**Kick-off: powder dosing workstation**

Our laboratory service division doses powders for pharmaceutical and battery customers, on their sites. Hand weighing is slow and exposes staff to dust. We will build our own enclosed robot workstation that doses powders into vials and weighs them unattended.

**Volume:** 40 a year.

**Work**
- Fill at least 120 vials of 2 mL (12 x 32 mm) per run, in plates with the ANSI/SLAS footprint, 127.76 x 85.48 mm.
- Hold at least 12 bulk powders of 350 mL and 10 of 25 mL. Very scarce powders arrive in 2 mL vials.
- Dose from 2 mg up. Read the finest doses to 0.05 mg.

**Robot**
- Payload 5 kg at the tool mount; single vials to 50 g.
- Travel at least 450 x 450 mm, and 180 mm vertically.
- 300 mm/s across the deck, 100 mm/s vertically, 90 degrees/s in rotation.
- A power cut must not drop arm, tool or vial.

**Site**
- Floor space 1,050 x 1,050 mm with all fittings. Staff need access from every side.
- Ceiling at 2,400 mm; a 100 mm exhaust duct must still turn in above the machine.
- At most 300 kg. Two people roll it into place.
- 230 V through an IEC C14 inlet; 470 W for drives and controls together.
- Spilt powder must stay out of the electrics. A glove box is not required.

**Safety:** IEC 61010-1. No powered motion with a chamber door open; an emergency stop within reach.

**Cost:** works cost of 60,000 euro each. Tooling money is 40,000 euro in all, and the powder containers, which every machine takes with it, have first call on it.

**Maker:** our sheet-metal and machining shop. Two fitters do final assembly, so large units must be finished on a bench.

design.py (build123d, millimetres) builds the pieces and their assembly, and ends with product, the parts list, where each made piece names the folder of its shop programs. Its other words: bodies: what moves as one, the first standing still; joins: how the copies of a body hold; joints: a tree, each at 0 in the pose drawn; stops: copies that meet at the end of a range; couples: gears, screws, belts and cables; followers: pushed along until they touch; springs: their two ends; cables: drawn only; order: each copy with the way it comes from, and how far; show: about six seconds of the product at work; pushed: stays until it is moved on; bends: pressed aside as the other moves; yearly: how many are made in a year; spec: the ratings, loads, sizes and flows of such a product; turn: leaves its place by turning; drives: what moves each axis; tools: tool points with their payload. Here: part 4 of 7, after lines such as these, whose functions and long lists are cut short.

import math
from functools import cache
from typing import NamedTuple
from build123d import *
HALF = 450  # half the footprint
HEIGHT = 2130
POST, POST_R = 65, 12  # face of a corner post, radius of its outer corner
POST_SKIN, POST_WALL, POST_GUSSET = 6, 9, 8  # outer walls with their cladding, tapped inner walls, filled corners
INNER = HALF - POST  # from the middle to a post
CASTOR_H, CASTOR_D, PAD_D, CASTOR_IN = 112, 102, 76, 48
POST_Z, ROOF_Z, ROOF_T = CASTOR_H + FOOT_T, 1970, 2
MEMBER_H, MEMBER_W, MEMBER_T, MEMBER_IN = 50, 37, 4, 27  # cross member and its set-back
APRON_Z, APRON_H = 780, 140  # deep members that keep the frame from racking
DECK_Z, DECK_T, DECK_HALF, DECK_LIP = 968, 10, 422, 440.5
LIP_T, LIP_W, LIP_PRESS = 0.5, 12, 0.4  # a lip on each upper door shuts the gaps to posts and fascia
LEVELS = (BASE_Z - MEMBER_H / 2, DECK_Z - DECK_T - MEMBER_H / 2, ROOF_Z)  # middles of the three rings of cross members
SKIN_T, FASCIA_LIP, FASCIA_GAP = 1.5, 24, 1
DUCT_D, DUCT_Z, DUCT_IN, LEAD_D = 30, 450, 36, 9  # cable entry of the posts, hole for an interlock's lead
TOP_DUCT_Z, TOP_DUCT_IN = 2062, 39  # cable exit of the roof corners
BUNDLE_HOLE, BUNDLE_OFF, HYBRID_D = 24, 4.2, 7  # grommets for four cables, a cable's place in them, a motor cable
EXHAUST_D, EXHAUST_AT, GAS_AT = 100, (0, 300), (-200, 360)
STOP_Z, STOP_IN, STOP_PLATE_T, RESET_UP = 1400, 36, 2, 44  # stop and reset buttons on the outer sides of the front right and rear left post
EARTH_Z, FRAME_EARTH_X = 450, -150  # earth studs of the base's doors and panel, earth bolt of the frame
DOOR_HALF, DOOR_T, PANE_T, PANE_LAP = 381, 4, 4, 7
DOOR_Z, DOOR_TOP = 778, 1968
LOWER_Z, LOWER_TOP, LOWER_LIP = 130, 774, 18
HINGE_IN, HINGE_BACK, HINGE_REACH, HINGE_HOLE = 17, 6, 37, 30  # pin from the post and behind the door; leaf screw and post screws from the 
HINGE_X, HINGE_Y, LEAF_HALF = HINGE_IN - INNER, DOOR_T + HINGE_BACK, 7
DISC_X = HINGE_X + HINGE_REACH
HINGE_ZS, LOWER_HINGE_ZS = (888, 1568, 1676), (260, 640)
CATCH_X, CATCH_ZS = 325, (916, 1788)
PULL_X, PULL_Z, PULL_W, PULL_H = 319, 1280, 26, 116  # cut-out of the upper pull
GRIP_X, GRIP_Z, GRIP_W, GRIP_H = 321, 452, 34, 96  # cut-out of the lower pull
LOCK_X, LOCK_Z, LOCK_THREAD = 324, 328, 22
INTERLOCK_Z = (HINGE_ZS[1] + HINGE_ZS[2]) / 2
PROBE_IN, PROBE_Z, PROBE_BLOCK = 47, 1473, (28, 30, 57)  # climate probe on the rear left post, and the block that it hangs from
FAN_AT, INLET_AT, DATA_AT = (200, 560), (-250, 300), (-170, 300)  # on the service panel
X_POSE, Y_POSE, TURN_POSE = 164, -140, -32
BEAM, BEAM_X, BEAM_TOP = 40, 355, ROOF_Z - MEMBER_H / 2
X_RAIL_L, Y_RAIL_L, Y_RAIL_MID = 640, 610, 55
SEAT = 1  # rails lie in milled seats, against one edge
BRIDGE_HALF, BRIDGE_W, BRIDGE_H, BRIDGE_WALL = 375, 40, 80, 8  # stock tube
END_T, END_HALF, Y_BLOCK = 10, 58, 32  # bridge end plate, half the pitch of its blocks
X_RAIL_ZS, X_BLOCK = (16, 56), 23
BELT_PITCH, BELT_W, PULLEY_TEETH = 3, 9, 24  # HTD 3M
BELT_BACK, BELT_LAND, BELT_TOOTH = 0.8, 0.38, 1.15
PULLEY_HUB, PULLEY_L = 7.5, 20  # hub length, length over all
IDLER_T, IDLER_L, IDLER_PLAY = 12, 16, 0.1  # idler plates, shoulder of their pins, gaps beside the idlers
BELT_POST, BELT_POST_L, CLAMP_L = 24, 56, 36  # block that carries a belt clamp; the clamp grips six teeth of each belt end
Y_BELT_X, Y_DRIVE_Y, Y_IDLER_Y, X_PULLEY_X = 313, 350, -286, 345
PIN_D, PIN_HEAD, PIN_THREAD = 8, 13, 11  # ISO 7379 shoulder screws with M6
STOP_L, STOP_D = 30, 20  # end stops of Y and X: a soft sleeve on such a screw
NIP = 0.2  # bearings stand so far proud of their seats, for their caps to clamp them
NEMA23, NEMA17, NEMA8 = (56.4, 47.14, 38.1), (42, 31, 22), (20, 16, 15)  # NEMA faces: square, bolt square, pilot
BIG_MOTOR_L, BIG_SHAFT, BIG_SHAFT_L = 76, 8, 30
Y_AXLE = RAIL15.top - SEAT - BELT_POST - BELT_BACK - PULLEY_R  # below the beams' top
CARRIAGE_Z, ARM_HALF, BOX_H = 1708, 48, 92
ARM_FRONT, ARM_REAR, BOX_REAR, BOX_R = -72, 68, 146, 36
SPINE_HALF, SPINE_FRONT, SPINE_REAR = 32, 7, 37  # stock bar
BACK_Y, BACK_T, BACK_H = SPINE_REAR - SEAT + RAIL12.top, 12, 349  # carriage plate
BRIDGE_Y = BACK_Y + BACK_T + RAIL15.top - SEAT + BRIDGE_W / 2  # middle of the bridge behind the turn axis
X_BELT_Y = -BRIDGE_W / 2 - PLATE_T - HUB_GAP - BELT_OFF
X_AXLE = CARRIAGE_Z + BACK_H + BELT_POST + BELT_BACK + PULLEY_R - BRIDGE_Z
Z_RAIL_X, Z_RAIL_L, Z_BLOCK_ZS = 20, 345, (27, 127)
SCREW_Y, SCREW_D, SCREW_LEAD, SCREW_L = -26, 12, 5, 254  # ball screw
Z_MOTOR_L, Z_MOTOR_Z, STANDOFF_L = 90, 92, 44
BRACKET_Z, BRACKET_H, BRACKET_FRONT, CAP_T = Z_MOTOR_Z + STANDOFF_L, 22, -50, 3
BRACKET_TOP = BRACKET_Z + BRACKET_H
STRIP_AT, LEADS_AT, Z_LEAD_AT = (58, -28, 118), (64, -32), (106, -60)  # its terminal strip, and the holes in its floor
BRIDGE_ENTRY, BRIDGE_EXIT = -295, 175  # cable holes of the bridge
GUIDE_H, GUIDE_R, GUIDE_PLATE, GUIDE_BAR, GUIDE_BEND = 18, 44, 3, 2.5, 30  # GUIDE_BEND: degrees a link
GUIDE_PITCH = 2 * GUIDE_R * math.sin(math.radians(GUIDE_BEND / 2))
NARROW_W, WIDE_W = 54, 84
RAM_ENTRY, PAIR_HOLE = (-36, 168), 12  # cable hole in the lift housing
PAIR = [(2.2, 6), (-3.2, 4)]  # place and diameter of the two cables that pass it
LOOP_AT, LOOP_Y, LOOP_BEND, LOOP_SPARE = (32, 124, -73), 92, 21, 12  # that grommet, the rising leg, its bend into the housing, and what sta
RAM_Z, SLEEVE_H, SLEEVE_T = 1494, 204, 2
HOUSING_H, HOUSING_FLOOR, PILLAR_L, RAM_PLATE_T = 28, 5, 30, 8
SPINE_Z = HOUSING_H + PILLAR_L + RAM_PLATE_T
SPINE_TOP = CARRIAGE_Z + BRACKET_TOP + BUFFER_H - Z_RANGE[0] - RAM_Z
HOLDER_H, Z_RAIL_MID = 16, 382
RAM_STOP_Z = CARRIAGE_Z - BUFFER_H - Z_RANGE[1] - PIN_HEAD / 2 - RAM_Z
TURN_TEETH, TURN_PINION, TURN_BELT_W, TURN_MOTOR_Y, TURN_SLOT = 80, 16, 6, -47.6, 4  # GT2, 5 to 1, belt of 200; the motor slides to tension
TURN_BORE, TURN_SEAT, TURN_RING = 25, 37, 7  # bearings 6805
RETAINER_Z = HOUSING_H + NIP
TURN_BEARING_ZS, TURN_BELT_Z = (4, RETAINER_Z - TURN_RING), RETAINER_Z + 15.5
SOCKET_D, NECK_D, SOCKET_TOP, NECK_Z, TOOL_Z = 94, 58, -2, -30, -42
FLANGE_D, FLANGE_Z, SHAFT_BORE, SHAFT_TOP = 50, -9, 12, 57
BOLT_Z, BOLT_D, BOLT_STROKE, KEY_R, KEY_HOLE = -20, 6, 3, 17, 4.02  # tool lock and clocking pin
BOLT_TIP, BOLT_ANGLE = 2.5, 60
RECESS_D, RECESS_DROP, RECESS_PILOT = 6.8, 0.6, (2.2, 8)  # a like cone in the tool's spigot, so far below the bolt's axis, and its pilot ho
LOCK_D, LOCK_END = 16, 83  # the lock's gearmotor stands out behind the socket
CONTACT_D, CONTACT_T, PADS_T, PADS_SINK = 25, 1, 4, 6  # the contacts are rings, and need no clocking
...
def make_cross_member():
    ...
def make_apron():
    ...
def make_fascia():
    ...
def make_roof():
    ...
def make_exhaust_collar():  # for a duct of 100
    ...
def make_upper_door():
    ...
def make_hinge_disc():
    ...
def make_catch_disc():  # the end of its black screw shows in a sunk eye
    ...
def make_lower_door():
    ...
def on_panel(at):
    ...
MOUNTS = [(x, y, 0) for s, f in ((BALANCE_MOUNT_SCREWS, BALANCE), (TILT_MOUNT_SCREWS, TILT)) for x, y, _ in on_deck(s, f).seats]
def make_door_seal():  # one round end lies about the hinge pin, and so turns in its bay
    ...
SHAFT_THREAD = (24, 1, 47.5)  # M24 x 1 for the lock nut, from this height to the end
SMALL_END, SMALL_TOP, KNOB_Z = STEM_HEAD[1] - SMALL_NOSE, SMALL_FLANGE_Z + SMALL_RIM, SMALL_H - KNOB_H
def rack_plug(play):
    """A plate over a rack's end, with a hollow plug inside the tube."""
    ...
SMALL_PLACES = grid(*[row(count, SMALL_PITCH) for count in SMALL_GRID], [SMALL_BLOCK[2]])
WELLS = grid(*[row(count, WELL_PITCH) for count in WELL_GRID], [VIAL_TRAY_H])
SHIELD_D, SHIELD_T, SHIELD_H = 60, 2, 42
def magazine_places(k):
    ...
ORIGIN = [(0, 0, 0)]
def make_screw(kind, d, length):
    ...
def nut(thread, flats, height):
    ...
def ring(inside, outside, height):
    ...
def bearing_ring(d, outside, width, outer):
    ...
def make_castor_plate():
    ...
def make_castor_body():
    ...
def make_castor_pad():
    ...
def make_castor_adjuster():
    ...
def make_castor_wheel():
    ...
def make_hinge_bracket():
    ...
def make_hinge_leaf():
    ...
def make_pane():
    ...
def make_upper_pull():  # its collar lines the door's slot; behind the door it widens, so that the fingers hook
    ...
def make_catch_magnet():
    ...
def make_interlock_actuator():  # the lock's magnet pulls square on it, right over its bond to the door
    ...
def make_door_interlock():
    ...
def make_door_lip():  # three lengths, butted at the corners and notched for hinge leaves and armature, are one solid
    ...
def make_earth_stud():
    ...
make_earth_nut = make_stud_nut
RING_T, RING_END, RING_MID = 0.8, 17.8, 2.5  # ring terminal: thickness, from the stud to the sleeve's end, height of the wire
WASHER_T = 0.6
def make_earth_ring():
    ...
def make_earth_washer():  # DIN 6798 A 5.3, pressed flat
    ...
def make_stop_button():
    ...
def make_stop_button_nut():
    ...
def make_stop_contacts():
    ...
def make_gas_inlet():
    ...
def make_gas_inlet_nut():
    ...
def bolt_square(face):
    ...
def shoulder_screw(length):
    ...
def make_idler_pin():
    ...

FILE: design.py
@cache
def make_stop_pin():
    return shoulder_screw(STOP_L)


make_ram_stop = make_idler_pin


@cache
def make_stop_sleeve():
    return ring(PIN_D, STOP_D, STOP_L)


def timing_belt(pitch, width, teeth1, teeth2, centres):
    """A belt round pulleys at the origin and at x = centres."""
    r1, r2 = (n * pitch / (2 * math.pi) for n in (teeth1, teeth2))
    lean = math.asin((r1 - r2) / centres)
    run, wrap2, wrap1 = centres * math.cos(lean), r2 * (math.pi - 2 * lean), r1 * (math.pi + 2 * lean)
    total, scale = 2 * run + wrap1 + wrap2, pitch / BELT_PITCH

    def point(s, out):
        if s < run:
            x, y, r, a = s * math.cos(lean), -s * math.sin(lean), r1, lean
        elif s < run + wrap2:
            x, y, r, a = centres, 0, r2, lean + (s - run) / r2
        elif s < 2 * run + wrap2:
            left = 2 * run + wrap2 - s
            x, y, r, a = left * math.cos(lean), left * math.sin(lean), r1, math.pi - lean
        else:
            x, y, r, a = 0, 0, r1, math.pi - lean + (s - 2 * run - wrap2) / r1
        return (x + (r + out) * math.sin(a), y + (r + out) * math.cos(a), -width / 2)

    count, back = round(total / pitch), BELT_BACK * scale
    tooth = [(0.16, BELT_LAND), (0.36, BELT_LAND + BELT_TOOTH), (0.64, BELT_LAND + BELT_TOOTH), (0.84, BELT_LAND)]
    inside = Wire.make_polygon([point((k + u) * total / count, -deep * scale) for k in range(count) for u, deep in tooth])
    marks = [point(s, back) for s in (0, run, run + wrap2 / 2, run + wrap2, 2 * run + wrap2, total - wrap1 / 2)]
    outside = Wire([Edge.make_line(*marks[:2]), Edge.make_three_point_arc(*marks[1:4]), Edge.make_line(*marks[3:5]), Edge.make_three_point_arc(*marks[4:], marks[0])])
    with BuildPart() as belt:
        extrude(Face(outside, [inside]), amount=width, dir=UP)
    return belt.part


@cache
def make_y_belt():  # open-ended, with both ends in the clamp, and drawn closed
    return timing_belt(BELT_PITCH, BELT_W, PULLEY_TEETH, PULLEY_TEETH, Y_DRIVE_Y - Y_IDLER_Y)


@cache
def make_x_belt():  # open-ended, with both ends in the clamp, and drawn closed
    return timing_belt(BELT_PITCH, BELT_W, PULLEY_TEETH, PULLEY_TEETH, 2 * X_PULLEY_X)


@cache
def make_turn_belt():
    return timing_belt(2, TURN_BELT_W, TURN_TEETH, TURN_PINION, -TURN_MOTOR_Y)


@cache
def make_belt_clamp():  # its teeth are left flat
    with BuildPart() as clamp:
        block(*both(CLAMP_L / 2), *both(BELT_POST / 2), CLAMP_Z, CLAMP_Z + CLAMP_T)
        for s in (-1, 1):
            block(*both(CLAMP_L / 2), s * (BELT_W / 2 + 0.5), s * BELT_POST / 2, BELT_POST, CLAMP_Z)
        clearance(CLAMP_SCREWS)
    return clamp.part


def coupling(first):
    with BuildPart() as body:
        rounds(20, [(0, 0, -14)], UP, 28)
        bore(first, [(0, 0, -14)], UP, 28)
        if first < BIG_SHAFT:
            bore(BIG_SHAFT, ORIGIN, UP, 14)
        bore(4, grid([1], [0], both(9)), RIGHT, 10)
    return body.part


@cache
def make_y_coupling():
    return coupling(BIG_SHAFT)


@cache
def make_z_coupling():
    return coupling(5)


@cache
def make_ball_screw():  # z = 0 at the shoulder on its bearings
    with BuildPart() as screw:
        turned([(0, -41), (8, -41), (8, -24), (10, -24), (10, 0), (SCREW_D, 0), (SCREW_D, SCREW_L), (0, SCREW_L)])
    return screw.part


@cache
def make_ball_nut():  # z = 0 where it bears on its holder
    with BuildPart() as body:
        rounds(42, ORIGIN, DOWN, 8)
        block(-21, 21, -16, 16, -8, 0, Mode.INTERSECT)
        rounds(24, ORIGIN, UP, 27)
        bore(SCREW_D + 0.06, [(0, 0, -8)], UP, 35)
        tapped(NUT_SCREWS.at(Pos(0, -SCREW_Y, -SPINE_TOP)), through=2)
    return body.part


def slotted_nut(thread, outside, height):
    with BuildPart() as body:
        add(ring(thread, outside, height))
        with PolarLocations(outside / 2, 4):
            Box(3, 3, 2 * height, mode=CUT)
    return body.part


@cache
def make_screw_lock_nut():
    return slotted_nut(10, 16, 6)


@cache
def make_shaft_lock_nut():
    return slotted_nut(SHAFT_THREAD[0], 35, 7)


@cache
def make_motor_standoff():
    with BuildPart() as standoff:
        hexagon(level(0), 6, STANDOFF_L)
        rounds(3, ORIGIN, DOWN, 4)
        bore(3, [(0, 0, STANDOFF_L)], DOWN, 8)
    return standoff.part


@cache
def make_pillar():
    return ring(5.3, 14, PILLAR_L)


@cache
def make_cell_spacer():
    return ring(3.2, 6, CELL_GAP)


@cache
def make_shaft_bearing_inner():
    return bearing_ring(8, 22, 7, False)


@cache
def make_shaft_bearing_outer():
    return bearing_ring(8, 22, 7, True)


@cache
def make_screw_bearing_inner():
    return bearing_ring(10, 26, 8, False)


@cache
def make_screw_bearing_outer():
    return bearing_ring(10, 26, 8, True)


@cache
def make_turn_bearing_inner():
    return bearing_ring(TURN_BORE, TURN_SEAT, TURN_RING, False)


@cache
def make_turn_bearing_outer():
    return bearing_ring(TURN_BORE, TURN_SEAT, TURN_RING, True)


@cache
def make_junction_terminals():  # the wires go in at its side; the release slots are on top
    poles = row(16, 5, 45)
    with BuildPart() as strip:
        block(0, 90, -10, 10, 0, 25)
        bore(3, grid(poles, [-10], (5, 20)), REAR, 4)
        bore(2.5, grid(poles, both(5), [25]), DOWN, 2)
    return strip.part


@cache
def make_lock_actuator():  # z = 0 on the turn axis
    with BuildPart() as actuator:
        turned([(BOLT_D + 0.06, 15), (10.8, 15), (10.8, 35), (12, 35), (12, SOCKET_D / 2), (LOCK_D, SOCKET_D / 2), (LOCK_D, LOCK_END), (0, LOCK_END), (0, 30 + BOLT_STROKE), (BOLT_D + 0.06, 30 + BOLT_STROKE)])
    return actuator.part

@cache
def make_lock_bolt():
    nose = SPIGOT_D / 2 - cone_height(RECESS_D - 2 * RECESS_DROP - BOLT_TIP, BOLT_ANGLE)
    with BuildPart() as bolt:
        turned([(0, nose), (BOLT_TIP, nose), (BOLT_D, nose + cone_height(BOLT_D - BOLT_TIP, BOLT_ANGLE)), (BOLT_D, 30), (0, 30)])
    return bolt.part


@cache
def make_spring_contacts():
    with BuildPart() as contacts:
        turned([(0, 0), (CONTACT_D, 0), (CONTACT_D, CONTACT_T), (SHAFT_BORE - 0.1, CONTACT_T), (SHAFT_BORE - 0.1, 2), (0, 2)])
        rounds(1, [(0, 0, 0), (1.6, 0, 0), (-3.2, 0, 0), (4.8, 0, 0)], DOWN, FLANGE_Z - TOOL_Z - SPIGOT_H + PADS_SINK - PADS_T)
    return contacts.part


@cache
def make_contact_pads():
    with BuildPart() as pads:
        rounds(SHAFT_BORE - 0.05, ORIGIN, UP, PADS_T)
    return pads.part


@cache
def make_clocking_pin():  # its flats face the spigot, so that it only clocks
    with BuildPart() as pin:
        turned([(0, 0), (3.4, 0), (4, 0.6), (4, 12), (2.2, 14.5), (0, 14.5)])
        for s in (-1, 1):
            block(-2, 2, s * 1.5, s * 2, SPIGOT_SINK, 15, CUT)
    return pin.part


@cache
def make_dock_pin():
    with BuildPart() as pin:
        turned([(0, 0), (3.4, 0), (4, 0.6), (4, 11.4), (3.4, 12), (0, 12)])
    return pin.part


@cache
def make_weighing_cell():
    floor = TOOL_WALL - TOOL_H
    with BuildPart() as cell:
        block(CELL_X, CELL_X + CELL_L, -20, 20, floor + 4, floor + CELL_H)
        block(CELL_X + 30, CELL_X + CELL_L, -20, 20, floor, floor + 4)
        prism(upright(20), rect(CELL_X + 14, CELL_X + 70, floor + 18, floor + CELL_H - 8, 5), 40, CUT)
        rounds(28, [(CELL_X + 46, 0, floor + 18)], UP, 24)  # magnet and coil
        tapped(CELL_SCREWS, through=1)
        tapped(CHASSIS_SCREWS, through=1)
    return cell.part


make_powder_cell = make_weighing_cell


@cache
def make_display():  # y = 0 on the cover's inner face
    with BuildPart() as display:
        prism(upright(0), rect(*both(DISPLAY_W / 2 - 0.4), *both(DISPLAY_H / 2 - 0.4), 2), COVER_T - 0.3)
        block(*both(DISPLAY_W / 2 + 5), 0, 7, *both(DISPLAY_H / 2 + 5))
    return display.part


BUTTON_DEEP = 18


@cache
def make_tool_button():
    with BuildPart() as button:
        turned([(0, -1.8), (9, -1.8), (9, -1.5), (13, -1.5), (14, -1), (14, 0), (12, 0), (12, 12), (10.5, 12), (10.5, BUTTON_DEEP), (0, BUTTON_DEEP)])
    return button.part


@cache
def make_button_nut():
    return nut(12, 14, 3)


make_reset_button = make_tool_button


CLAMP_D, CLAMP_CORE = 15, [(7, 12.6), (7, 18), (3, 20), (0, 20)]  # the solenoid, and its armature with the conical pole


@cache
def make_clamp_solenoid():  # z = 0 on the tip's axis
    (core, start), *pole = CLAMP_CORE
    with BuildPart() as solenoid:
        turned([(1.86, FOOT_REACH - 4), (6, FOOT_REACH - 4), (6, FOOT_REACH), (CLAMP_D, FOOT_REACH), (CLAMP_D, 26), (0, 26),
                *[(d and d + 0.1, z + JAW_STROKE) for d, z in pole[::-1]], (core + 0.1, start - JAW_OVER), (1.86, start - JAW_OVER)])
    return solenoid.part


@cache
def make_clamp_plunger():
    with BuildPart() as plunger:
        turned([(0, JAW_NOSE), (JAW_TIP, JAW_NOSE), (1.8, JAW_NOSE + cone_height(1.8 - JAW_TIP, 2 * JAW_TAPER)), (1.8, CLAMP_CORE[0][1]), *CLAMP_CORE])
    return plunger.part


def hub_profile():
    """A tip's hub, from its flange to its nose; z = 0 at the tip's end. Its groove's upper flank meets the clamp's taper."""
    cone = lambda d: JAW_Z - FOOT_HALF + (HUB_MOUTH - d) / 2
    outside = [(HUB_FLANGE, cone(HUB_FLANGE) - 2), (HUB_FLANGE, cone(HUB_FLANGE)), (HUB_D, cone(HUB_D)), (HUB_D, JAW_Z - 1.2), (HUB_ROOT, JAW_Z - 1.2), (HUB_ROOT, JAW_Z + HUB_FLANK), (HUB_D, JAW_Z + HUB_FLANK), (HUB_D, HUB_TOP - 3.3), (HUB_ROOT, HUB_TOP)]
    return [(d, z - TIP_TOP + TIP_L) for d, z in outside]


ROD_END = [(ROD_D, BEAD_Z), (BEAD_D, BEAD_Z), (BEAD_D, BEAD_Z + 1.2), (ROD_D, BEAD_Z + 2), (ROD_D, ROD_L - 0.45), (ROD_D - 0.24, ROD_L), (0, ROD_L)]  # its bead, and a taper of 15 degrees to enter the collet


@cache
def make_glass_tip():
    hub = hub_profile()
    with BuildPart() as tip:
        turned([(TIP_BORE, 0), (TIP_D, 0), (TIP_D, hub[0][1]), *hub, (TIP_BORE, hub[-1][1])])
    return tip.part


@cache
def make_glass_piston():
    with BuildPart() as rod:
        turned([(0, 0), (ROD_D, 0), *ROD_END])
    return rod.part


def spare_tip(inside):  # all sizes have one shank and hub, and the two smaller ones are drawn down at the end; tube and rod are one solid
    end, hub = inside + TIP_D - TIP_BORE, hub_profile()
    with BuildPart() as tip:
        turned([(0, 0), (end, 0), (end, 5), (TIP_D, 7), (TIP_D, hub[0][1]), *hub, (ROD_D, hub[-1][1]), *ROD_END])
    return tip.part


@cache
def make_tip_box():  # the box and its tips are one solid
    hub, places = hub_profile(), grid(row(12, 9), row(8, 9), [2])
    with BuildPart() as box:
        prism(level(0), rect(*both(SLAS[0] / 2), *both(SLAS[1] / 2), 3.2), hub[0][1] + 2)
        rounds(HUB_D, places, UP, hub[-1][1])
        rounds(ROD_D, places, UP, ROD_L)
        rounds(BEAD_D, [(x, y, z + BEAD_Z) for x, y, z in places], UP, 2)
    return box.part


@cache
def make_large_tip():
    return spare_tip(TIP_BORES[0])


@cache
def make_medium_tip():
    return spare_tip(TIP_BORES[1])


@cache
def make_small_tip():
    return spare_tip(TIP_BORES[2])


@cache
def make_tip_sensor():
    with BuildPart() as sensor:
        block(SENSOR_X, SENSOR_X + 15, -13, 13, SENSOR_Z, SENSOR_Z + SENSOR_H)
        rounds(4, [(SENSOR_X, 0, SIGHT_Z)], LEFT, 1.5)
        clearance(SENSOR_SCREWS)
    return sensor.part


@cache
def make_vibrator():
    with BuildPart() as capsule:
        rounds(9, ORIGIN, UP, 25)
    return capsule.part


@cache
def make_rubber_mount():
    with BuildPart() as mount:
        rounds(15, ORIGIN, UP, MOUNT_H)
        rounds(4, ORIGIN, DOWN, 10)
        bore(4, [(0, 0, MOUNT_H)], DOWN, 4.5)
    return mount.part


BALANCE_TOP = MOUNT_H + TRAY_T + 56


@cache
def make_deck_balance():
    with BuildPart() as balance:
        prism(level(MOUNT_H + TRAY_T), rect(-82, 82, -34, 34, 4), BALANCE_TOP - MOUNT_H - TRAY_T)
        turned([(0, 0), (SHIELD_D - 2 * SHIELD_T - 0.6, 0), (SHIELD_D - 2 * SHIELD_T - 0.6, 3), (8, 3), (8, 6), (40, 6), (40, 16), (0, 16)], Pos(PAN_X, 0, BALANCE_TOP))
        bore(VIAL_D + 0.4, [(PAN_X, 0, BALANCE_TOP + 16), *circle_of(13.2, BALANCE_TOP + 16, middle=(PAN_X, 0))], DOWN, 8)
        tapped(BALANCE_SCREWS, through=1)
    return balance.part


def vial(d, height):
    with BuildPart() as glass:
        turned([(0, 0), (d, 0), (d, 0.68 * height), (0.75 * d, 0.78 * height), (0.75 * d, height), (0.55 * d, height), (0.55 * d, 0.76 * height), (d - 2, 0.66 * height), (d - 2, 1), (0, 1)])
    return glass.part


@cache
def make_source_vial():
    return vial(VIAL_D, VIAL_H)


make_target_vial = make_source_vial


@cache
def make_rack_plug():  # its ribs are drawn as they lie, pressed flat
    with BuildPart() as plug:
        rack_plug(0)
    return plug.part


@cache
def make_carrier_spacer():
    return ring(5.3, 14, CARRIER_LIFT)


@cache
def make_draught_sleeve():
    return ring(SLEEVE_BORE, SLEEVE_D, SLEEVE_ZS[1] - SLEEVE_ZS[0])


@cache
def make_ioniser():
    with BuildPart() as ioniser:
        length = IONISER_XS[1] - IONISER_XS[0]
        turned([(0, 0), (IONISER_D, 0), (IONISER_D, length - 2), (IONISER_D - 2, length), (5, length), (5, length - 5), (1, length - 5), (0, length - 1)])
    return ioniser.part


@cache
def make_climate_probe():  # z = 0 under its block, x = 0 on the post
    deep, width, _ = PROBE_BLOCK
    with BuildPart() as probe:
        prism(level(-90), rect(1, deep, 1 - width / 2, width / 2 + 1, 3), 90)
        prism(level(-88), rect(4, deep - 4, width / 2 - 2, width / 2 + 22, 3), 83)
        turned([(0, 10), (12, 10), (12, -96), (7, -99), (7, -164), (18, -166), (18, -174), (0, -174)], Pos(deep / 2, 0, 0))
    return probe.part


@cache
def make_probe_grommet():
    return grommet(LEAD_D, POST_WALL, [(0, 0, 4)])


def lying_chain(pins, width, screws, bar, windows=()):
    """Links between the pins: side plates that lap in turn, and a crossbar on each side. The links are one solid"""
    with BuildPart() as links:
        for k, (a, b) in enumerate(zip(pins, pins[1:])):
            frame, inset = Plane(origin=(a + b) / 2, x_dir=b - a, z_dir=UP), k % 2 * GUIDE_PLATE
            for z in (inset, width - inset - GUIDE_PLATE):
                slots(frame.offset(z), [(0, 0)], GUIDE_PITCH + GUIDE_H, GUIDE_H, GUIDE_PLATE, mode=ADD)
            for side, length in ((-1, bar), (1, 5)):
                prism(frame.offset(inset + 1), rect(*both(length / 2), *both(GUIDE_BAR / 2, side * (GUIDE_H - GUIDE_BAR - 1) / 2)), width - 2 * inset - 2)
            for z in windows:
                prism(frame.offset(z), rect(*both(bar / 2 - 3), -GUIDE_H, 0), 9, CUT)
        bore(7, screws.seats, UP, width)
        clearance(screws)
    return links.part


@cache
def make_upper_chain():
    return lying_chain(UPPER_PINS, NARROW_W, UPPER_CHAIN_SCREWS, 17)


@cache
def make_ram_chain():
    return lying_chain(RAM_PINS, NARROW_W, RAM_CHAIN_SCREWS, 17)


@cache
def make_wide_chain():
    return lying_chain(WIDE_PINS, WIDE_W, WIDE_CHAIN_SCREWS, 19, (20, 45))


@cache
def make_gripper_case():
    with BuildPart() as case:
        prism(level(CASE_Z), rect(*both(CASE_SIZE[0] / 2, FINGER_X), *both(CASE_SIZE[1] / 2), 2), CASE_SIZE[2])
        block(*both(8.05, FINGER_X), *both(CASE_SIZE[1] / 2 - 1), CASE_Z, CASE_Z + 6.05, CUT)
        tapped(CASE_SCREWS, through=1)
    return case.part


@cache
def make_gripper_jaw():  # its rack runs in the case beside the other jaw's; their teeth and pinion are not drawn
    face = FINGER_GAP / 2 + FINGER_T
    with BuildPart() as jaw:
        block(-8, 8, face, face + JAW_T, CASE_Z - JAW_H, CASE_Z - 0.5)
        block(0.5, 8, face, face + JAW_T, CASE_Z - 0.5, CASE_Z)
        block(0.5, 8, -10, face + JAW_T, CASE_Z, CASE_Z + 6)
        clearance(FINGER_SCREWS)
    return jaw.part


@cache
def make_barcode_reader():
    with BuildPart() as reader:
        block(-12, 9, 3 - READER_SIZE[1] / 2, 36, 44, 178)
        rounds(16, [(-2, 36, 125)], REAR, 3)
        tapped(READER_SCREWS, through=1)
    return reader.part


def beaker(d, depth):
    with BuildPart() as cup:
        turned([(0, -depth), (d - 8, -depth), (d, -DECK_T), (d, 0), (d + 12, 0), (d + 12, 1), (d - 2, 1), (d - 2, -DECK_T), (d - 10, 1 - depth), (0, 1 - depth)])
    return cup.part


@cache
def make_tip_bin():
    return beaker(BIN_D, 100)


@cache
def make_bin_well():  # it is sealed into the deck, which so stays shut with the bin out
    return beaker(WELL_D, 104)


def grommet(hole, wall, ways):
    """A rubber plug that snaps into a wall; ways are the places and diameters of its holes."""
    with BuildPart() as plug:
        turned([(0, -1.5), (hole + 3, -1.5), (hole + 3, 0), (hole, 0), (hole, wall + 0.1), (hole + 1.4, wall + 0.1), (hole - 0.4, wall + 2.5), (0, wall + 2.5)])
        for x, y, d in ways:
            bore(d, [(x, y, -1.5)], UP, wall + 4)
    return plug.part


FOUR_WAYS, TWO_WAYS = grid(both(BUNDLE_OFF), both(BUNDLE_OFF), [HYBRID_D]), [(x, 0, d) for x, d in PAIR]


@cache
def make_grommet():
    return grommet(GROMMET_D, DECK_T, DECK_WAYS)


@cache
def make_reader_grommet():
    return grommet(READER_HOLE, DECK_T, [(0, 0, READER_LEAD)])


@cache
def make_roof_plug():  # the posts lead down to the base, so their spare holes in the chamber are shut
    return grommet(BUNDLE_HOLE, POST_WALL, [])


@cache
def make_post_plug():
    return grommet(LEAD_D, POST_WALL, [])


@cache
def make_post_grommet():
    return grommet(DUCT_D, POST_WALL, [(0, 0, DUCT_D - 4)])


@cache
def make_roof_grommet():
    return grommet(BUNDLE_HOLE, POST_WALL, FOUR_WAYS)


@cache
def make_bridge_grommet():
    return grommet(BUNDLE_HOLE, BRIDGE_WALL, FOUR_WAYS)


@cache
def make_lead_grommet():
    return grommet(PAIR_HOLE, 3, TWO_WAYS)


@cache
def make_housing_grommet():
    return grommet(PAIR_HOLE, SLEEVE_T, TWO_WAYS)


# ---------------------------------------------------------------- where each copy stands
def each(frames, points, way=UP, x_dir=None):
    return [frame * aim(p, way, x_dir or (RIGHT if way == UP else None)) for frame in frames for p in points]


def lifted(frames, z):
    return [frame * Pos(0, 0, z) for frame in frames]


def set_screw(frame, tip, length):
    """A set screw along the frame's x, whose tip is so far from the axis."""
    return frame * aim((tip + length, 0, 0), RIGHT)


DOORS = range(4)
UPPER_HINGES = [on_upper(k, HINGE_X, z, HINGE_Y) for k in DOORS for z in HINGE_ZS]
LOWER_HINGES = [side * Pos(HINGE_X, SKIN_T + HINGE_BACK, z) for side in LOWER_SIDES for z in LOWER_HINGE_ZS]
HINGE_DISCS = [on_upper(k, DISC_X, z) for k in DOORS for z in HINGE_ZS]
CATCH_DISCS = [on_upper(k, CATCH_X, z) for k in DOORS for z in CATCH_ZS]
INTERLOCKS = [on_upper(k, INNER, INTERLOCK_Z) for k in DOORS]
LOCKS = [side * aim((LOCK_X, 0, LOCK_Z), REAR, RIGHT) for side in LOWER_SIDES]
KEEPERS = [side * Pos(INNER, 0, LOCK_Z) for side in LOWER_SIDES]
STUDS = [side * aim((DISC_X, SKIN_T, z), REAR) for side in LOWER_SIDES for z in LOWER_HINGE_ZS]
MEMBERS = [side * Pos(0, MEMBER_IN, z) for z in LEVELS for side in SIDES]
CASTORS = [c * Pos(CASTOR_IN, CASTOR_IN, 0) * Rot(0, 0, a) for c, a in zip(CORNERS, (59, -20, 45, 105))]
CASTOR_PARTS = ("Castor plate", "Castor body", "Castor pad", "Castor adjuster", "Castor wheel")
ROOF = Pos(0, 0, HEIGHT)
APRONS = [side * Pos(0, MEMBER_IN, APRON_Z) for side in SIDES]
STOP_PLATES = lifted(CORNERS[1::2], STOP_Z)
STOP_BUTTONS, RESET_BUTTONS = (each(STOP_PLATES, [(STOP_IN, -STOP_PLATE_T, z)], REAR, UP) for z in (0, RESET_UP))
EARTH_STUDS = [side * aim((DISC_X, SKIN_T, EARTH_Z), REAR, DOWN) for side in (*LOWER_SIDES, SIDES[2])]
EARTH_RINGS = [*lifted(EARTH_STUDS, 0.8), APRONS[2] * aim((FRAME_EARTH_X, MEMBER_T, 0), REAR, RIGHT)]
END_STOPS = [*each(BEAMS, Y_STOPS), *each([BRIDGE], X_STOPS, FRONT)]
TOOL_BUTTONS = [tool * aim((x, -s * (TOOL_HALF + COVER_T), BUTTON_AT[1]), (0, s, 0)) for tool in TOOLS for s, x in zip((1, -1), BUTTON_XS)]
DATA_SOCKET = PANEL * on_panel(DATA_AT) * aim((0, 0, 0), REAR, RIGHT)
CONTROL_STANDOFFS = each([BASE * Pos(*CONTROL_AT, 0)], [(x, y, 0) for x, y, _ in CONTROL_SCREWS.seats])
TOOL_STANDOFFS = each(TOOLS, [(TOOL_RIGHT - TOOL_WALL, y, z) for _, y, z in TOOL_BOARD_SCREWS.seats], LEFT)
BALL_SCREW = CARRIAGE * Pos(0, SCREW_Y, BRACKET_TOP + NIP)
TURN_PULLEY, PINION = HEAD * Pos(0, 0, RETAINER_Z + 4), TURN_MOTOR * Pos(0, 0, SPINE_Z + CAP_T - TURN_BELT_Z - 11.5)
LOCK_ACTUATOR, CLAMP_SOLENOID = HEAD * aim((0, 0, BOLT_Z), REAR), TOOL * aim((TIP_X, 0, JAW_Z), LEFT)
PISTON_MOTOR, TILT_MOTOR = TOOL * aim((TIP_X, 0, SHELF_Z), DOWN, (1, 1, 0)), TILT * aim((TILT_WALL[1], 0, TILT_Z), LEFT, UP)
PISTON_RAIL = TOOL * aim((CHASSIS_X, 0, SLIDER_Z), LEFT, UP)
SPIGOTS, CELLS = [*TOOLS, GRIPPER], ("Weighing cell", "Powder cell")
DOSE_MOTOR = PARKED * Pos(*DOSE_AT) * Rot(0, 0, DOSE_ANGLE + 90)
DOSE_PINION, VALVE = DOSE_MOTOR * Pos(0, 0, TALL_AT[2] + TALL_H - 5 - DOSE_MOTOR_Z), PARKED * Pos(SMALL_AT[0], 0, VALVE_Z)
JAWS = [GRIPPER * Pos(FINGER_X, 0, 0) * q for q in QUARTERS[::2]]
FIXED_STRIP, WEIGHED_STRIPS = aim((TOOL_LEFT, 0, LEAD_HOLE_Z), LEFT, REAR), [aim((CHASSIS_X + CHASSIS_T / 2, 0, SHELF_Z), UP, REAR), aim((MAST_X[1], -2, CHEEK_TOP + 8), RIGHT, REAR)]
DISPLAYS = [tool * face * Pos(x, -TOOL_HALF, DISPLAY_AT[1]) for tool in TOOLS for face, x in zip((Location(), Pos(0, 0, 2 * DISPLAY_AT[1]) * Rot(180, 0, 0)), DISPLAY_XS)]
TALL = [rack * Pos(x, 0, RACK_H) for rack, count in zip(RACKS, (5, 4, 5)) for x in row(RACK_PLACES, RACK_PITCH)[:count]]
SMALL = [*each([SMALL_RACK], SMALL_PLACES), RACK_ENDS[0] * Pos(SPARE_AT[0], 0, SPARE_AT[1])]
VIAL_TRAYS = each([CARRIER], grid(row(NESTS, NEST_PITCH), [0], [CARRIER_T - NEST_DEEP]))
CROSS_BEARING = GANTRY * aim((BEAM / 2 - BEAM_X, Y_DRIVE_Y, Y_AXLE), LEFT)

SCREW_SETS = {
    "Foot screw": [(FOOT_SCREWS, lifted(CORNERS, POST_Z))],
    "Member screw": [(s, [m]) for m in MEMBERS for s in (MEMBER_SCREWS, MEMBER_SCREWS.flipped())],
    "Apron screw": [(s, [m]) for m in APRONS for s in (APRON_SCREWS, APRON_SCREWS.flipped())],
    "Earth bolt": [(EARTH_BOLT, APRONS[2:3])],
    "Stop plate screw": [(STOP_PLATE_SCREWS, STOP_PLATES)],
    "Fascia screw": [(s, [side]) for side in lifted(SIDES, ROOF_Z) for s in (FASCIA_SCREWS, FASCIA_SCREWS.flipped())],
    "Roof screw": [(ROOF_SCREWS, lifted(CORNERS, ROOF_Z))],
    "Collar screw": [(COLLAR_SCREWS, [ROOF * Pos(*EXHAUST_AT, 0)])],
    "Hinge screw": [(HINGE_SCREWS, UPPER_HINGES + LOWER_HINGES)],
    "Disc screw": [(DISC_SCREWS, HINGE_DISCS + CATCH_DISCS[::2])],
    "Top disc screw": [(TOP_DISC_SCREWS, CATCH_DISCS[1::2])],
    "Interlock screw": [(INTERLOCK_SCREWS, INTERLOCKS)],
    "Probe screw": [(PROBE_SCREWS, [PROBE])],
    "Keeper screw": [(KEEPER_SCREWS, KEEPERS)],
    "Cleat screw": [(CLEAT_SCREWS, CLEATS)],
    "Panel screw": [(PANEL_SCREWS, CLEATS)],
    "Fan screw": [(FAN_SCREWS, [PANEL * on_panel(FAN_AT)])],
    "Inlet screw": [(INLET_SCREWS, [PANEL * on_panel(INLET_AT)])],
    "Deck screw": [(DECK_SCREWS, [DECK])],
    "Base screw": [(BASE_SCREWS, [BASE])],
    "Supply screw, thread lock": [(MOTOR_SUPPLY_SCREWS, [BASE * Pos(*MOTOR_SUPPLY_AT, 0)]), (LOGIC_SUPPLY_SCREWS, [BASE * Pos(*LOGIC_SUPPLY_AT, 0)])],
    "Drive screw": [(DRIVE_SCREWS, [BASE * Pos(*at, 0) for at in DRIVES_AT])],
    "Mounting rail screw": [(DIN_SCREWS, [BASE * Pos(*RELAY_AT, 0)])],
    "Standoff screw": [(CONTROL_SCREWS, [BASE * Pos(*CONTROL_AT, 0)])],
    "Board screw": [(BOARD_SCREWS, CONTROL_STANDOFFS + TOOL_STANDOFFS)],
    "Beam screw": [(BEAM_SCREWS, BEAMS)],
    "Y rail screw": [(Y_RAIL_SCREWS, BEAMS)],
    "Drip tray screw": [(DRIP_SCREWS, BEAMS)],
    "Y idler screw": [(Y_IDLER_SCREWS, BEAMS[1:]), (Y_IDLER_SCREWS.flipped(), BEAMS[:1])],
    "Y bracket screw": [(Y_BRACKET_SCREWS, BEAMS[1:]), (Y_BRACKET_SCREWS.flipped(), BEAMS[:1])],

    "Bearing screw": [(BEARING_SCREWS, BEAMS[:1])],
    "Motor screw": [(BIG_MOTOR_SCREWS, [Y_MOTOR, X_MOTOR])],
    "Y block screw": [(Y_BLOCK_SCREWS, ENDS)],
    "Bridge screw": [(BRIDGE_SCREWS, ENDS)],
    "Belt post screw": [(BELT_POST_SCREWS, BELT_POSTS)],
    "Clamp screw": [(CLAMP_SCREWS, BELT_POSTS)],
    "X rail screw": [(X_RAIL_SCREWS, [BRIDGE])],
    "X plate screw": [(X_PLATE_SCREWS, [BRIDGE])],
    "X idler screw": [(X_IDLER_SCREWS, [BRIDGE])],
    "Chain sheet screw": [(Y_CHAIN_SCREWS, [BRIDGE]), (TROUGH_SCREWS, [BRIDGE]), (X_CHAIN_SCREWS, [CARRIAGE])],
    "Link screw": [(LINK_SCREWS, Y_LINKS + X_LINKS)],
    "X block screw": [(X_BLOCK_SCREWS, [CARRIAGE])],
    "Z block screw": [(Z_BLOCK_SCREWS, [CARRIAGE])],
    "Bracket screw": [(BRACKET_SCREWS, [CARRIAGE])],
    "Cap screw": [(CAP_SCREWS, [CARRIAGE])],
    "Side screw, thread lock": [(s, [CARRIAGE]) for s in (SIDE_SCREWS, SIDE_SCREWS.flipped())],
    "Loop screw": [(LOOP_SCREWS, [CARRIAGE])],
    "Hood screw, thread lock": [(s, [CARRIAGE]) for s in (HOOD_SCREWS, HOOD_SCREWS.flipped())],
    "Shelf screw": [(s, [CARRIAGE]) for s in (SHELF_SCREWS, SHELF_SCREWS.flipped())],
    "Chain screw": [(s, [CARRIAGE]) for s in (WIDE_CHAIN_SCREWS, RAM_CHAIN_SCREWS, UPPER_CHAIN_SCREWS)],
    "Junction screw, thread lock": [(JUNCTION_SCREWS, [CARRIAGE])],
    "Lid screw": [(LID_SCREWS, [CARRIAGE])],
    "Z rail screw": [(Z_RAIL_SCREWS, [RAM])],
    "Ram screw": [(SPINE_SCREWS, [RAM])],
    "Holder screw": [(HOLDER_SCREWS, [RAM])],
    "Ball nut screw": [(NUT_SCREWS, [RAM])],
    "Pillar screw": [(PILLAR_SCREWS, [RAM])],
    "Turn motor screw": [(TURN_MOTOR_SCREWS, [RAM])],
    "Slide screw": [(SLIDE_SCREWS, [RAM])],
    "Retainer screw": [(RETAINER_SCREWS, [RAM])],
    "Housing screw": [(s, [RAM]) for s in (SLEEVE_SCREWS, SLEEVE_SCREWS.flipped())],
    "Socket screw": [(SOCKET_SCREWS, [HEAD])],
    "Spigot screw": [(SPIGOT_SCREWS, SPIGOTS)],
    "Cover screw": [(s, [tool]) for tool in TOOLS for s in (COVER_SCREWS, COVER_SCREWS.flipped(1))],
    "Cell screw": [(CELL_SCREWS, TOOLS)],
    "Chassis screw": [(CHASSIS_SCREWS, TOOLS)],
    "Tool board screw": [(TOOL_BOARD_SCREWS, TOOLS)],
    "Module screw": [(MODULE_SCREWS, [TOOL])],
    "Head screw": [(UNDER_SCREWS, [TOOL])],
    "Ring screw": [(RING_SCREWS, [TOOL])],
    "Piston rail screw": [(PISTON_RAIL_SCREWS, [TOOL])],
    "Slider screw": [(SLIDER_SCREWS, [TOOL])],
    "Piston motor screw": [(PISTON_MOTOR_SCREWS, [TOOL])],
    "Dosing motor screw": [(DOSE_MOTOR_SCREWS, [PARKED])],
    "Arm screw": [(ARM_SCREWS, [GRIPPER])],
    "Case screw": [(CASE_SCREWS, [GRIPPER])],
    "Finger screw": [(FINGER_SCREWS, JAWS)],
    "Deck post screw": [(DECK_POST_SCREWS, [DECK])],
    "Rack screw": [(RACK_SCREWS, RACKS)],
    "Block screw": [(SMALL_RACK_SCREWS, [SMALL_RACK])],
    "Tray screw": [(DOCK_SCREWS, DOCKS[:1]), (TIP_DOCK_SCREWS, DOCKS[1:]), (FORK_SCREWS, [FORK])],
    "Carrier screw": [(CARRIER_SCREWS, [CARRIER])],
    "Store screw": [(STORE_SCREWS, [STORE])],
    "Reader foot screw": [(READER_FOOT_SCREWS, [READER])],
    "Reader screw": [(READER_SCREWS, [READER])],
    "Reader lid screw": [(READER_LID_SCREWS, [READER])],
    "Mount screw": [(BALANCE_MOUNT_SCREWS, [BALANCE]), (TILT_MOUNT_SCREWS, [TILT])],
    "Balance screw": [(BALANCE_SCREWS, [BALANCE])],
    "Tilt motor screw": [(TILT_MOTOR_SCREWS, [TILT])],
    "Magazine screw, thread lock": [(MAGAZINE_SCREWS, [TIPS])],
    "Sensor screw": [(SENSOR_SCREWS, [TIPS])],
}
SET_SCREWS = {
    "Pulley set screw": (4, 4, [set_screw(p * Pos(0, 0, PULLEY_HUB / 2), tip, 4) for p, tip in zip(PULLEYS, (3.5, 4, 3.5))]),
    "Coupling set screw": (4, 5, [set_screw(c * Pos(0, 0, z), tip, 5) for c, tips in zip(COUPLINGS, ((4, 4), (2, 4))) for z, tip in zip(both(9), tips)]),
    "Turn set screw": (4, 5, [set_screw(TURN_PULLEY * Pos(0, 0, 3.5), TURN_BORE / 2, 5)]),
    "Pinion set screw": (3, 4, [set_screw(PINION * Pos(0, 0, 3.5), 2, 4)]),
    "Dosing set screw": (3, 4, [set_screw(DOSE_PINION * Pos(0, 0, 2.5), 1.5, 4)]),
    "Cradle set screw": (4, 8, [TILT * Pos(16, 0, TILT_Z + 10.5)]),
}

PLACES = {
    "Corner post": lifted(CORNERS[::2], POST_Z),
    "Stop post": lifted(CORNERS[1::2], POST_Z),
    "Roof corner": lifted(CORNERS, ROOF_Z),
    "Post cover": lifted(CORNERS[::2], POST_Z),
    "Stop post cover": lifted(CORNERS[1::2], POST_Z),
    "Roof corner cover": lifted(CORNERS, ROOF_Z),
    "Foot plate": lifted(CORNERS, POST_Z),
    **dict.fromkeys(CASTOR_PARTS, CASTORS),
    "Cross member": MEMBERS,
    "Apron": APRONS,
    "Fascia": lifted(SIDES, ROOF_Z),
    "Stop plate": STOP_PLATES,
    **dict.fromkeys(("Stop button", "Stop contacts"), STOP_BUTTONS),
    "Stop button nut": lifted(STOP_BUTTONS, STOP_PLATE_T),
    "Reset button": RESET_BUTTONS,
    "Button nut": [*lifted(TOOL_BUTTONS, COVER_T), *lifted(RESET_BUTTONS, STOP_PLATE_T)],
    "Post grommet": each(CORNERS, [(POST, DUCT_IN, DUCT_Z)], LEFT),
    "Roof grommet": each(CORNERS[2:], [(POST, TOP_DUCT_IN, TOP_DUCT_Z)], LEFT, UP),
    "Roof plug": [*each(CORNERS[:2], [(POST, TOP_DUCT_IN, TOP_DUCT_Z)], LEFT), *each(CORNERS, [(TOP_DUCT_IN, POST, TOP_DUCT_Z)], FRONT)],
    "Post plug": [*each(CORNERS[:2], [(POST, DUCT_IN, INTERLOCK_Z)], LEFT), *each(CORNERS[3:], [(DUCT_IN, POST, INTERLOCK_Z)], FRONT)],
    "Probe grommet": each(CORNERS[3:], [(POST, DUCT_IN, INTERLOCK_Z)], LEFT),
    **dict.fromkeys(("Probe block", "Climate probe"), [PROBE]),
    "Earth stud": EARTH_STUDS,
    "Earth ring": EARTH_RINGS,
    "Earth washer": lifted(EARTH_RINGS, RING_T),
    "Earth nut": lifted(EARTH_RINGS, RING_T + WASHER_T),
    "Roof": [ROOF],
    "Exhaust collar": [ROOF * Pos(*EXHAUST_AT, 0)],
    "Gas inlet": [ROOF * Pos(*GAS_AT, 0)],
    "Gas inlet nut": [ROOF * Pos(*GAS_AT, -ROOF_T - 4)],
    "Upper door": [Pos(0, HALF - DOOR_T, DOOR_Z) if k == 2 else on_upper(k, 0, DOOR_Z) for k in DOORS],
    "Pane": [Pos(0, HALF - DOOR_T - PANE_T, DOOR_Z) if k == 2 else on_upper(k, 0, DOOR_Z, DOOR_T) for k in DOORS],
    "Hinge disc": each(HINGE_DISCS, ORIGIN, FRONT),
    "Catch disc": each(CATCH_DISCS, ORIGIN, FRONT),
    "Catch magnet": CATCH_DISCS[::2],
    **dict.fromkeys(("Interlock actuator", "Door interlock"), INTERLOCKS),
    "Upper pull": [on_upper(k, PULL_X, PULL_Z) for k in DOORS],
    "Door seal": [on_upper(k, 0, DECK_Z - DECK_T / 2) for k in DOORS],
    "Door lip": [Pos(0, HALF - DOOR_T - LIP_T, DOOR_Z) if k == 2 else on_upper(k, 0, DOOR_Z, DOOR_T) for k in DOORS],
    **dict.fromkeys(("Hinge bracket", "Hinge leaf"), UPPER_HINGES + LOWER_HINGES),
    "Lower door": lifted(LOWER_SIDES, LOWER_Z),
    "Door stud": STUDS,
    "Stud nut": lifted(STUDS, 4),
    "Lower pull": [side * Pos(GRIP_X, 0, GRIP_Z) for side in LOWER_SIDES],
    **dict.fromkeys(("Lock housing", "Lock insert", "Lock tongue"), LOCKS),
    "Lock nut": lifted(LOCKS, SKIN_T),
    "Lock keeper": KEEPERS,
    "Panel cleat": CLEATS,
    "Service panel": [PANEL],
    "Fan": [PANEL * on_panel(FAN_AT)],
    "Mains inlet": [PANEL * on_panel(INLET_AT)],
    "Data socket": [DATA_SOCKET],
    "Data socket nut": lifted([DATA_SOCKET], SKIN_T),
    "Electrics plate": [BASE],
    "Motor supply": [BASE * Pos(*MOTOR_SUPPLY_AT, 0)],
    "Logic supply": [BASE * Pos(*LOGIC_SUPPLY_AT, 0)],
    "Stepper drive": [BASE * Pos(*at, 0) for at in DRIVES_AT],
    "Mounting rail": [BASE * Pos(*RELAY_AT, 0)],
    **{name: [BASE * Pos(*RELAY_AT, 0) * Pos(x, 0, 0) for x in xs] for name, xs in DIN_PLACES.items()},
    "Board standoff": CONTROL_STANDOFFS + TOOL_STANDOFFS,
    "Controller board": [BASE * Pos(*CONTROL_AT, BOARD_LIFT)],
    "Deck": [DECK],
    "Grommet": each([DECK], [(*GROMMET_AT, 0)], DOWN, RIGHT),
    "Reader grommet": each([READER], ORIGIN, DOWN),
    "Deck joint": lifted(CORNERS, DECK_Z),
    "Bin well": [DECK * Pos(*BIN_AT, 0)],
    "Tip bin": [DECK * Pos(*BIN_AT, 1)],

    "Left beam": BEAMS[:1],
    "Right beam": BEAMS[1:],
    "Drip tray": [BEAMS[0] * QUARTERS[2], BEAMS[1]],
    "Y rail": each(BEAMS, [(0, Y_RAIL_MID, -SEAT)], UP, REAR),
    "Y block": each(BEAMS, grid([0], both(Y_BLOCK, Y_POSE + BRIDGE_Y), [-SEAT]), UP, REAR),
    **dict.fromkeys(("Stop pin", "Stop sleeve"), END_STOPS),
    "Buffer": [*each([CARRIAGE], Z_BUFFERS), *each([CARRIAGE], [(0, BACK_Y + BACK_T / 2, 0)], DOWN)],
    "Ram stop": each([RAM], [(0, SPINE_REAR, RAM_STOP_Z)], REAR),
    **dict.fromkeys(("Y motor", "Y motor shaft", "Y motor bracket"), [Y_MOTOR]),
    "Y coupling": COUPLINGS[:1],
    "Cross shaft": lifted(COUPLINGS[:1], 0.5),
    "Shaft bracket": [SHAFT_BRACKET],
    **dict.fromkeys(("Shaft bearing inner", "Shaft bearing outer"), [CROSS_BEARING, SHAFT_BRACKET]),
    "Drive pulley": PULLEYS,
    "Y idler plate": [IDLER_SEATS[0], IDLER_SEATS[1] * Rot(0, 0, 180)],
    "Idler pulley": lifted(IDLER_SEATS, IDLER_PLAY),
    "Idler pin": IDLER_SEATS,
    "Y belt": each([GANTRY], grid((Y_BELT_X, -Y_BELT_X), [Y_IDLER_Y], [Y_AXLE]), RIGHT, REAR),
    "Bridge end": ENDS,
    **dict.fromkeys(("Belt post", "Belt clamp"), BELT_POSTS),
    **dict.fromkeys(("Bridge", "Y chain bracket", "Bridge cover"), [BRIDGE]),
    "Bridge dowel": each(ENDS[1:], [(x, y, -END_T) for x, y, _ in BRIDGE_DOWELS]),
    "Chain link": Y_LINKS + X_LINKS,
    "Bridge grommet": [BRIDGE * Pos(BRIDGE_EXIT, 0, 0), BRIDGE * aim((BRIDGE_ENTRY, 0, BRIDGE_H), DOWN, RIGHT)],
    "X rail": each([BRIDGE], grid([0], [SEAT - BRIDGE_W / 2], X_RAIL_ZS), FRONT, RIGHT),
    "X block": each([BRIDGE], grid(both(X_BLOCK, X_POSE), [SEAT - BRIDGE_W / 2], X_RAIL_ZS), FRONT, RIGHT),
    **dict.fromkeys(("X motor", "X motor shaft", "X motor plate"), [X_MOTOR]),
    "X idler plate": IDLER_SEATS[2:],
    "X belt": [BRIDGE * aim((-X_PULLEY_X, X_BELT_Y, X_AXLE), FRONT, RIGHT)],
    **dict.fromkeys(("Carriage plate", "X chain bracket", "Screw bracket", "Carriage hood", "Hood side", "Chain shelf", "Wide chain", "Ram chain", "Upper chain", "Loop bracket", "Junction box", "Junction lid"), [CARRIAGE]),
    "Carriage side": [CARRIAGE, CARRIAGE * Pos(0, 0, BOX_H) * Rot(0, 180, 0)],
    "Junction terminals": [CARRIAGE * Pos(*STRIP_AT)],
    "Lead grommet": each([CARRIAGE], [LOOP_AT], DOWN, REAR),
    **dict.fromkeys(("Z motor", "Z motor shaft"), [Z_MOTOR]),
    "Motor standoff": each([Z_MOTOR], bolt_square(NEMA17)),
    "Z coupling": COUPLINGS[1:],
    **dict.fromkeys(("Ball screw", "Bearing cap"), [BALL_SCREW]),
    **dict.fromkeys(("Screw bearing inner", "Screw bearing outer"), each([BALL_SCREW], grid([0], [0], (-16, -8)))),
    "Screw lock nut": lifted([BALL_SCREW], -22),
    "Ball nut": [RAM * Pos(0, SCREW_Y, SPINE_TOP)],
    "Z block": each([CARRIAGE], grid(both(Z_RAIL_X), [SPINE_REAR - SEAT], Z_BLOCK_ZS), REAR, UP),
    "Z rail": each([RAM], grid(both(Z_RAIL_X), [SPINE_REAR - SEAT], [Z_RAIL_MID]), REAR, UP),
    **dict.fromkeys(("Ram", "Nut holder", "Ram plate", "Motor slide", "Turn housing", "Lift housing", "Lift housing back"), [RAM]),
    "Housing grommet": each([RAM], [(RAM_ENTRY[0], ARM_REAR, RAM_ENTRY[1])], FRONT, UP),
    "Pillar": each([RAM], [(x, y, HOUSING_H) for x, y, _ in PILLAR_SCREWS.seats]),
    **dict.fromkeys(("Turn bearing inner", "Turn bearing outer"), each([RAM], grid([0], [0], TURN_BEARING_ZS))),
    **dict.fromkeys(("Bearing spacer", "Shaft spacer"), lifted([RAM], TURN_BEARING_ZS[0] + TURN_RING)),
    "Bearing retainer": lifted([RAM], RETAINER_Z),
    **dict.fromkeys(("Turn motor", "Turn motor shaft"), [TURN_MOTOR]),
    "Turn pinion": [PINION],
    "Turn pulley": [TURN_PULLEY],
    "Turn belt": [RAM * aim((0, 0, TURN_BELT_Z), UP, FRONT)],
    "Shaft lock nut": lifted([TURN_PULLEY], 16),
    **dict.fromkeys(("Turn shaft", "Tool socket"), [HEAD]),
    **dict.fromkeys(("Lock actuator", "Lock bolt"), [LOCK_ACTUATOR]),
    "Spring contacts": lifted([HEAD], FLANGE_Z),

    **dict.fromkeys(("Tool frame", "Tool cover", "Tool back"), TOOLS),
    **{name: [tool] for name, tool in zip(CELLS, TOOLS)},
    "Tool spigot": SPIGOTS,
    "Clocking pin": each(SPIGOTS, [(0, -KEY_R, -SPIGOT_SINK)]),
    "Contact pads": lifted(SPIGOTS, SPIGOT_H - PADS_SINK),
    "Display": DISPLAYS,
    "Tool button": TOOL_BUTTONS,
    "Tool board": [tool * TOOL_BOARD_AT for tool in TOOLS],
    "Cell spacer": each(TOOLS, [(CELL_X, y, z) for _, y, z in CHASSIS_SCREWS.seats], LEFT),
    "Lead terminal": [tool * at for tool, weighed in zip(TOOLS, WEIGHED_STRIPS) for at in (FIXED_STRIP, weighed)],
    **dict.fromkeys(("Weigh chassis", "Module cover", "Piston slider", "Ioniser head", "Ring clamp"), [TOOL]),
    "Ioniser": each([TOOL], [(IONISER_XS[1], 0, IONISER_Z)], LEFT),
    "Draught sleeve": [TOOL * Pos(TIP_X, 0, SLEEVE_ZS[0])],
    **dict.fromkeys(("Piston rail", "Piston block"), [PISTON_RAIL]),
    **dict.fromkeys(("Piston motor", "Piston screw"), [PISTON_MOTOR]),
    "Piston nut": [TOOL * Pos(TIP_X, 0, SLIDER_Z + SLIDER_HALF)],
    "Rod collet": [TOOL * Pos(TIP_X, 0, COLLET_Z)],
    **dict.fromkeys(("Clamp solenoid", "Clamp plunger"), [CLAMP_SOLENOID]),

    "Glass tip": [TOOL * Pos(TIP_X, 0, TIP_TOP - TIP_L)],
    "Glass piston": [TOOL * Pos(TIP_X, 0, TIP_TOP - TIP_L + ROD_BACK)],
    "Container holder": [PARKED],
    "Container shield": each([PARKED], grid([0], both(CHEEK_HALF + SKIN_T / 2), [0])),
    **dict.fromkeys(("Dosing motor", "Dosing motor shaft"), [DOSE_MOTOR]),
    "Dosing pinion": [DOSE_PINION],
    **dict.fromkeys(("Valve solenoid", "Valve plunger"), [VALVE]),
    **dict.fromkeys(("Gripper head", "Gripper arm", "Gripper case"), [GRIPPER]),
    **dict.fromkeys(("Gripper jaw", "Gripper finger"), JAWS),

    "Rack post": each([DECK], RACK_POSTS),
    "Low post": each([DECK], LOW_POSTS),
    "Short post": each([DECK], SHORT_POSTS),
    "Dock column": lifted([FORK], -COLUMN_H),
    "Container rack": RACKS,
    "Spare holder": RACK_ENDS[:1],
    "Rack plug": RACK_ENDS[1:],
    **dict.fromkeys(("Tall container", "Container cap", "Dosing screw"), TALL),
    "Small rack": [SMALL_RACK],
    **dict.fromkeys(("Small container", "Small cap", "Valve stem", "Valve knob"), SMALL),
    "Valve spring": lifted(SMALL, KNOB_Z - SPRING_L),
    "Plate carrier": [CARRIER],
    "Carrier spacer": each([CARRIER], [(x, y, -CARRIER_LIFT) for x, y, _ in CARRIER_SCREWS.seats]),
    "Vial tray": VIAL_TRAYS,
    "Store carrier": [STORE],
    "Tip box": each([STORE], grid(row(STORE_NESTS, STORE_PITCH), [0], [CARRIER_T - NEST_DEEP]), UP, REAR),
    "Tool dock": DOCKS[:1],
    "Tip tool dock": DOCKS[1:],
    "Dock pin": [*DOCKS, *each([FORK], grid([0], both(GRIPPER_PINS), [0]))],
    "Gripper fork": [FORK],
    **dict.fromkeys(("Reader housing", "Reader lid", "Barcode reader"), [READER]),
    "Rubber mount": each([DECK], MOUNTS),
    **dict.fromkeys(("Balance plate", "Deck balance"), [BALANCE]),
    "Draught shield": [BALANCE * Pos(PAN_X, 0, BALANCE_TOP)],
    "Target vial": [BALANCE * Pos(PAN_X, 0, BALANCE_TOP + 8), *each(lifted(VIAL_TRAYS[:1], -WELL_DEEP), WELLS[:WELL_GRID[1]])],
    "Tilt frame": [TILT],
    "Vibrator": [TILT * aim((sum(TILT_WALL) / 2, -18, 35), REAR)],
    **dict.fromkeys(("Tilt motor", "Tilt motor shaft"), [TILT_MOTOR]),
    "Vial cradle": lifted([TILT], TILT_Z),
    "Source vial": lifted([TILT], TILT_Z + CRADLE_HALF - CRADLE_DEEP),
    **dict.fromkeys(("Tip magazine", "Tip sensor"), [TIPS]),
    **{f"{size} tip": each(lifted([TIPS], -TIP_DEEP), magazine_places(k)) for k, size in enumerate(("Large", "Medium", "Small"))},
    **{name: [at for screws, frames in sets for at in screws.places(frames)] for name, sets in SCREW_SETS.items()},
    **{name: places for name, (_, _, places) in SET_SCREWS.items()},
}
SCREW_SIZES = {**{name: sets[0][0][:3] for name, sets in SCREW_SETS.items()}, **{name: (GRUB, d, length) for name, (d, length, _) in SET_SCREWS.items()}}


def screw(name):
    return make_screw(*SCREW_SIZES[name])


if __name__ == "__main__":
    assembly = Compound(children=[
        *[at * make_corner_post() for at in PLACES["Corner post"]],  # Corner post
        *[at * make_stop_post() for at in PLACES["Stop post"]],  # Stop post
        *[at * make_roof_corner() for at in PLACES["Roof corner"]],  # Roof corner
        *[at * make_post_cover() for at in PLACES["Post cover"]],  # Post cover
        *[at * make_stop_post_cover() for at in PLACES["Stop post cover"]],  # Stop post cover
        *[at * make_roof_corner_cover() for at in PLACES["Roof corner cover"]],  # Roof corner cover
        *[at * make_foot_plate() for at in PLACES["Foot plate"]],  # Foot plate
        *[at * make_castor_plate() for at in PLACES["Castor plate"]],  # Castor plate
        *[at * make_castor_body() for at in PLACES["Castor body"]],  # Castor body
        *[at * make_castor_pad() for at in PLACES["Castor pad"]],  # Castor pad
        *[at * make_castor_adjuster() for at in PLACES["Castor adjuster"]],  # Castor adjuster
        *[at * make_castor_wheel() for at in PLACES["Castor wheel"]],  # Castor wheel
        *[at * make_cross_member() for at in PLACES["Cross member"]],  # Cross member
        *[at * make_apron() for at in PLACES["Apron"]],  # Apron
        *[at * make_fascia() for at in PLACES["Fascia"]],  # Fascia
        *[at * make_stop_plate() for at in PLACES["Stop plate"]],  # Stop plate
        *[at * make_stop_button() for at in PLACES["Stop button"]],  # Stop button
        *[at * make_stop_contacts() for at in PLACES["Stop contacts"]],  # Stop contacts
        *[at * make_stop_button_nut() for at in PLACES["Stop button nut"]],  # Stop button nut
        *[at * make_reset_button() for at in PLACES["Reset button"]],  # Reset button
        *[at * make_button_nut() for at in PLACES["Button nut"]],  # Button nut
        *[at * make_post_grommet() for at in PLACES["Post grommet"]],  # Post grommet
        *[at * make_roof_grommet() for at in PLACES["Roof grommet"]],  # Roof grommet
        *[at * make_roof_plug() for at in PLACES["Roof plug"]],  # Roof plug
        *[at * make_post_plug() for at in PLACES["Post plug"]],  # Post plug
        *[at * make_probe_grommet() for at in PLACES["Probe grommet"]],  # Probe grommet
        *[at * make_probe_block() for at in PLACES["Probe block"]],  # Probe block
        *[at * make_climate_probe() for at in PLACES["Climate probe"]],  # Climate probe
        *[at * make_earth_stud() for at in PLACES["Earth stud"]],  # Earth stud
        *[at * make_earth_ring() for at in PLACES["Earth ring"]],  # Earth ring
        *[at * make_earth_washer() for at in PLACES["Earth washer"]],  # Earth washer
        *[at * make_earth_nut() for at in PLACES["Earth nut"]],  # Earth nut
        *[at * make_roof() for at in PLACES["Roof"]],  # Roof
        *[at * make_exhaust_collar() for at in PLACES["Exhaust collar"]],  # Exhaust collar
        *[at * make_gas_inlet() for at in PLACES["Gas inlet"]],  # Gas inlet
        *[at * make_gas_inlet_nut() for at in PLACES["Gas inlet nut"]],  # Gas inlet nut
        *[at * make_upper_door() for at in PLACES["Upper door"]],  # Upper door
        *[at * make_pane() for at in PLACES["Pane"]],  # Pane
        *[at * make_hinge_disc() for at in PLACES["Hinge disc"]],  # Hinge disc
        *[at * make_catch_disc() for at in PLACES["Catch disc"]],  # Catch disc
        *[at * make_catch_magnet() for at in PLACES["Catch magnet"]],  # Catch magnet
        *[at * make_interlock_actuator() for at in PLACES["Interlock actuator"]],  # Interlock actuator
        *[at * make_door_interlock() for at in PLACES["Door interlock"]],  # Door interlock
        *[at * make_upper_pull() for at in PLACES["Upper pull"]],  # Upper pull
        *[at * make_door_seal() for at in PLACES["Door seal"]],  # Door seal
        *[at * make_door_lip() for at in PLACES["Door lip"]],  # Door lip
        *[at * make_hinge_bracket() for at in PLACES["Hinge bracket"]],  # Hinge bracket
        *[at * make_hinge_leaf() for at in PLACES["Hinge leaf"]],  # Hinge leaf
        *[at * make_lower_door() for at in PLACES["Lower door"]],  # Lower door
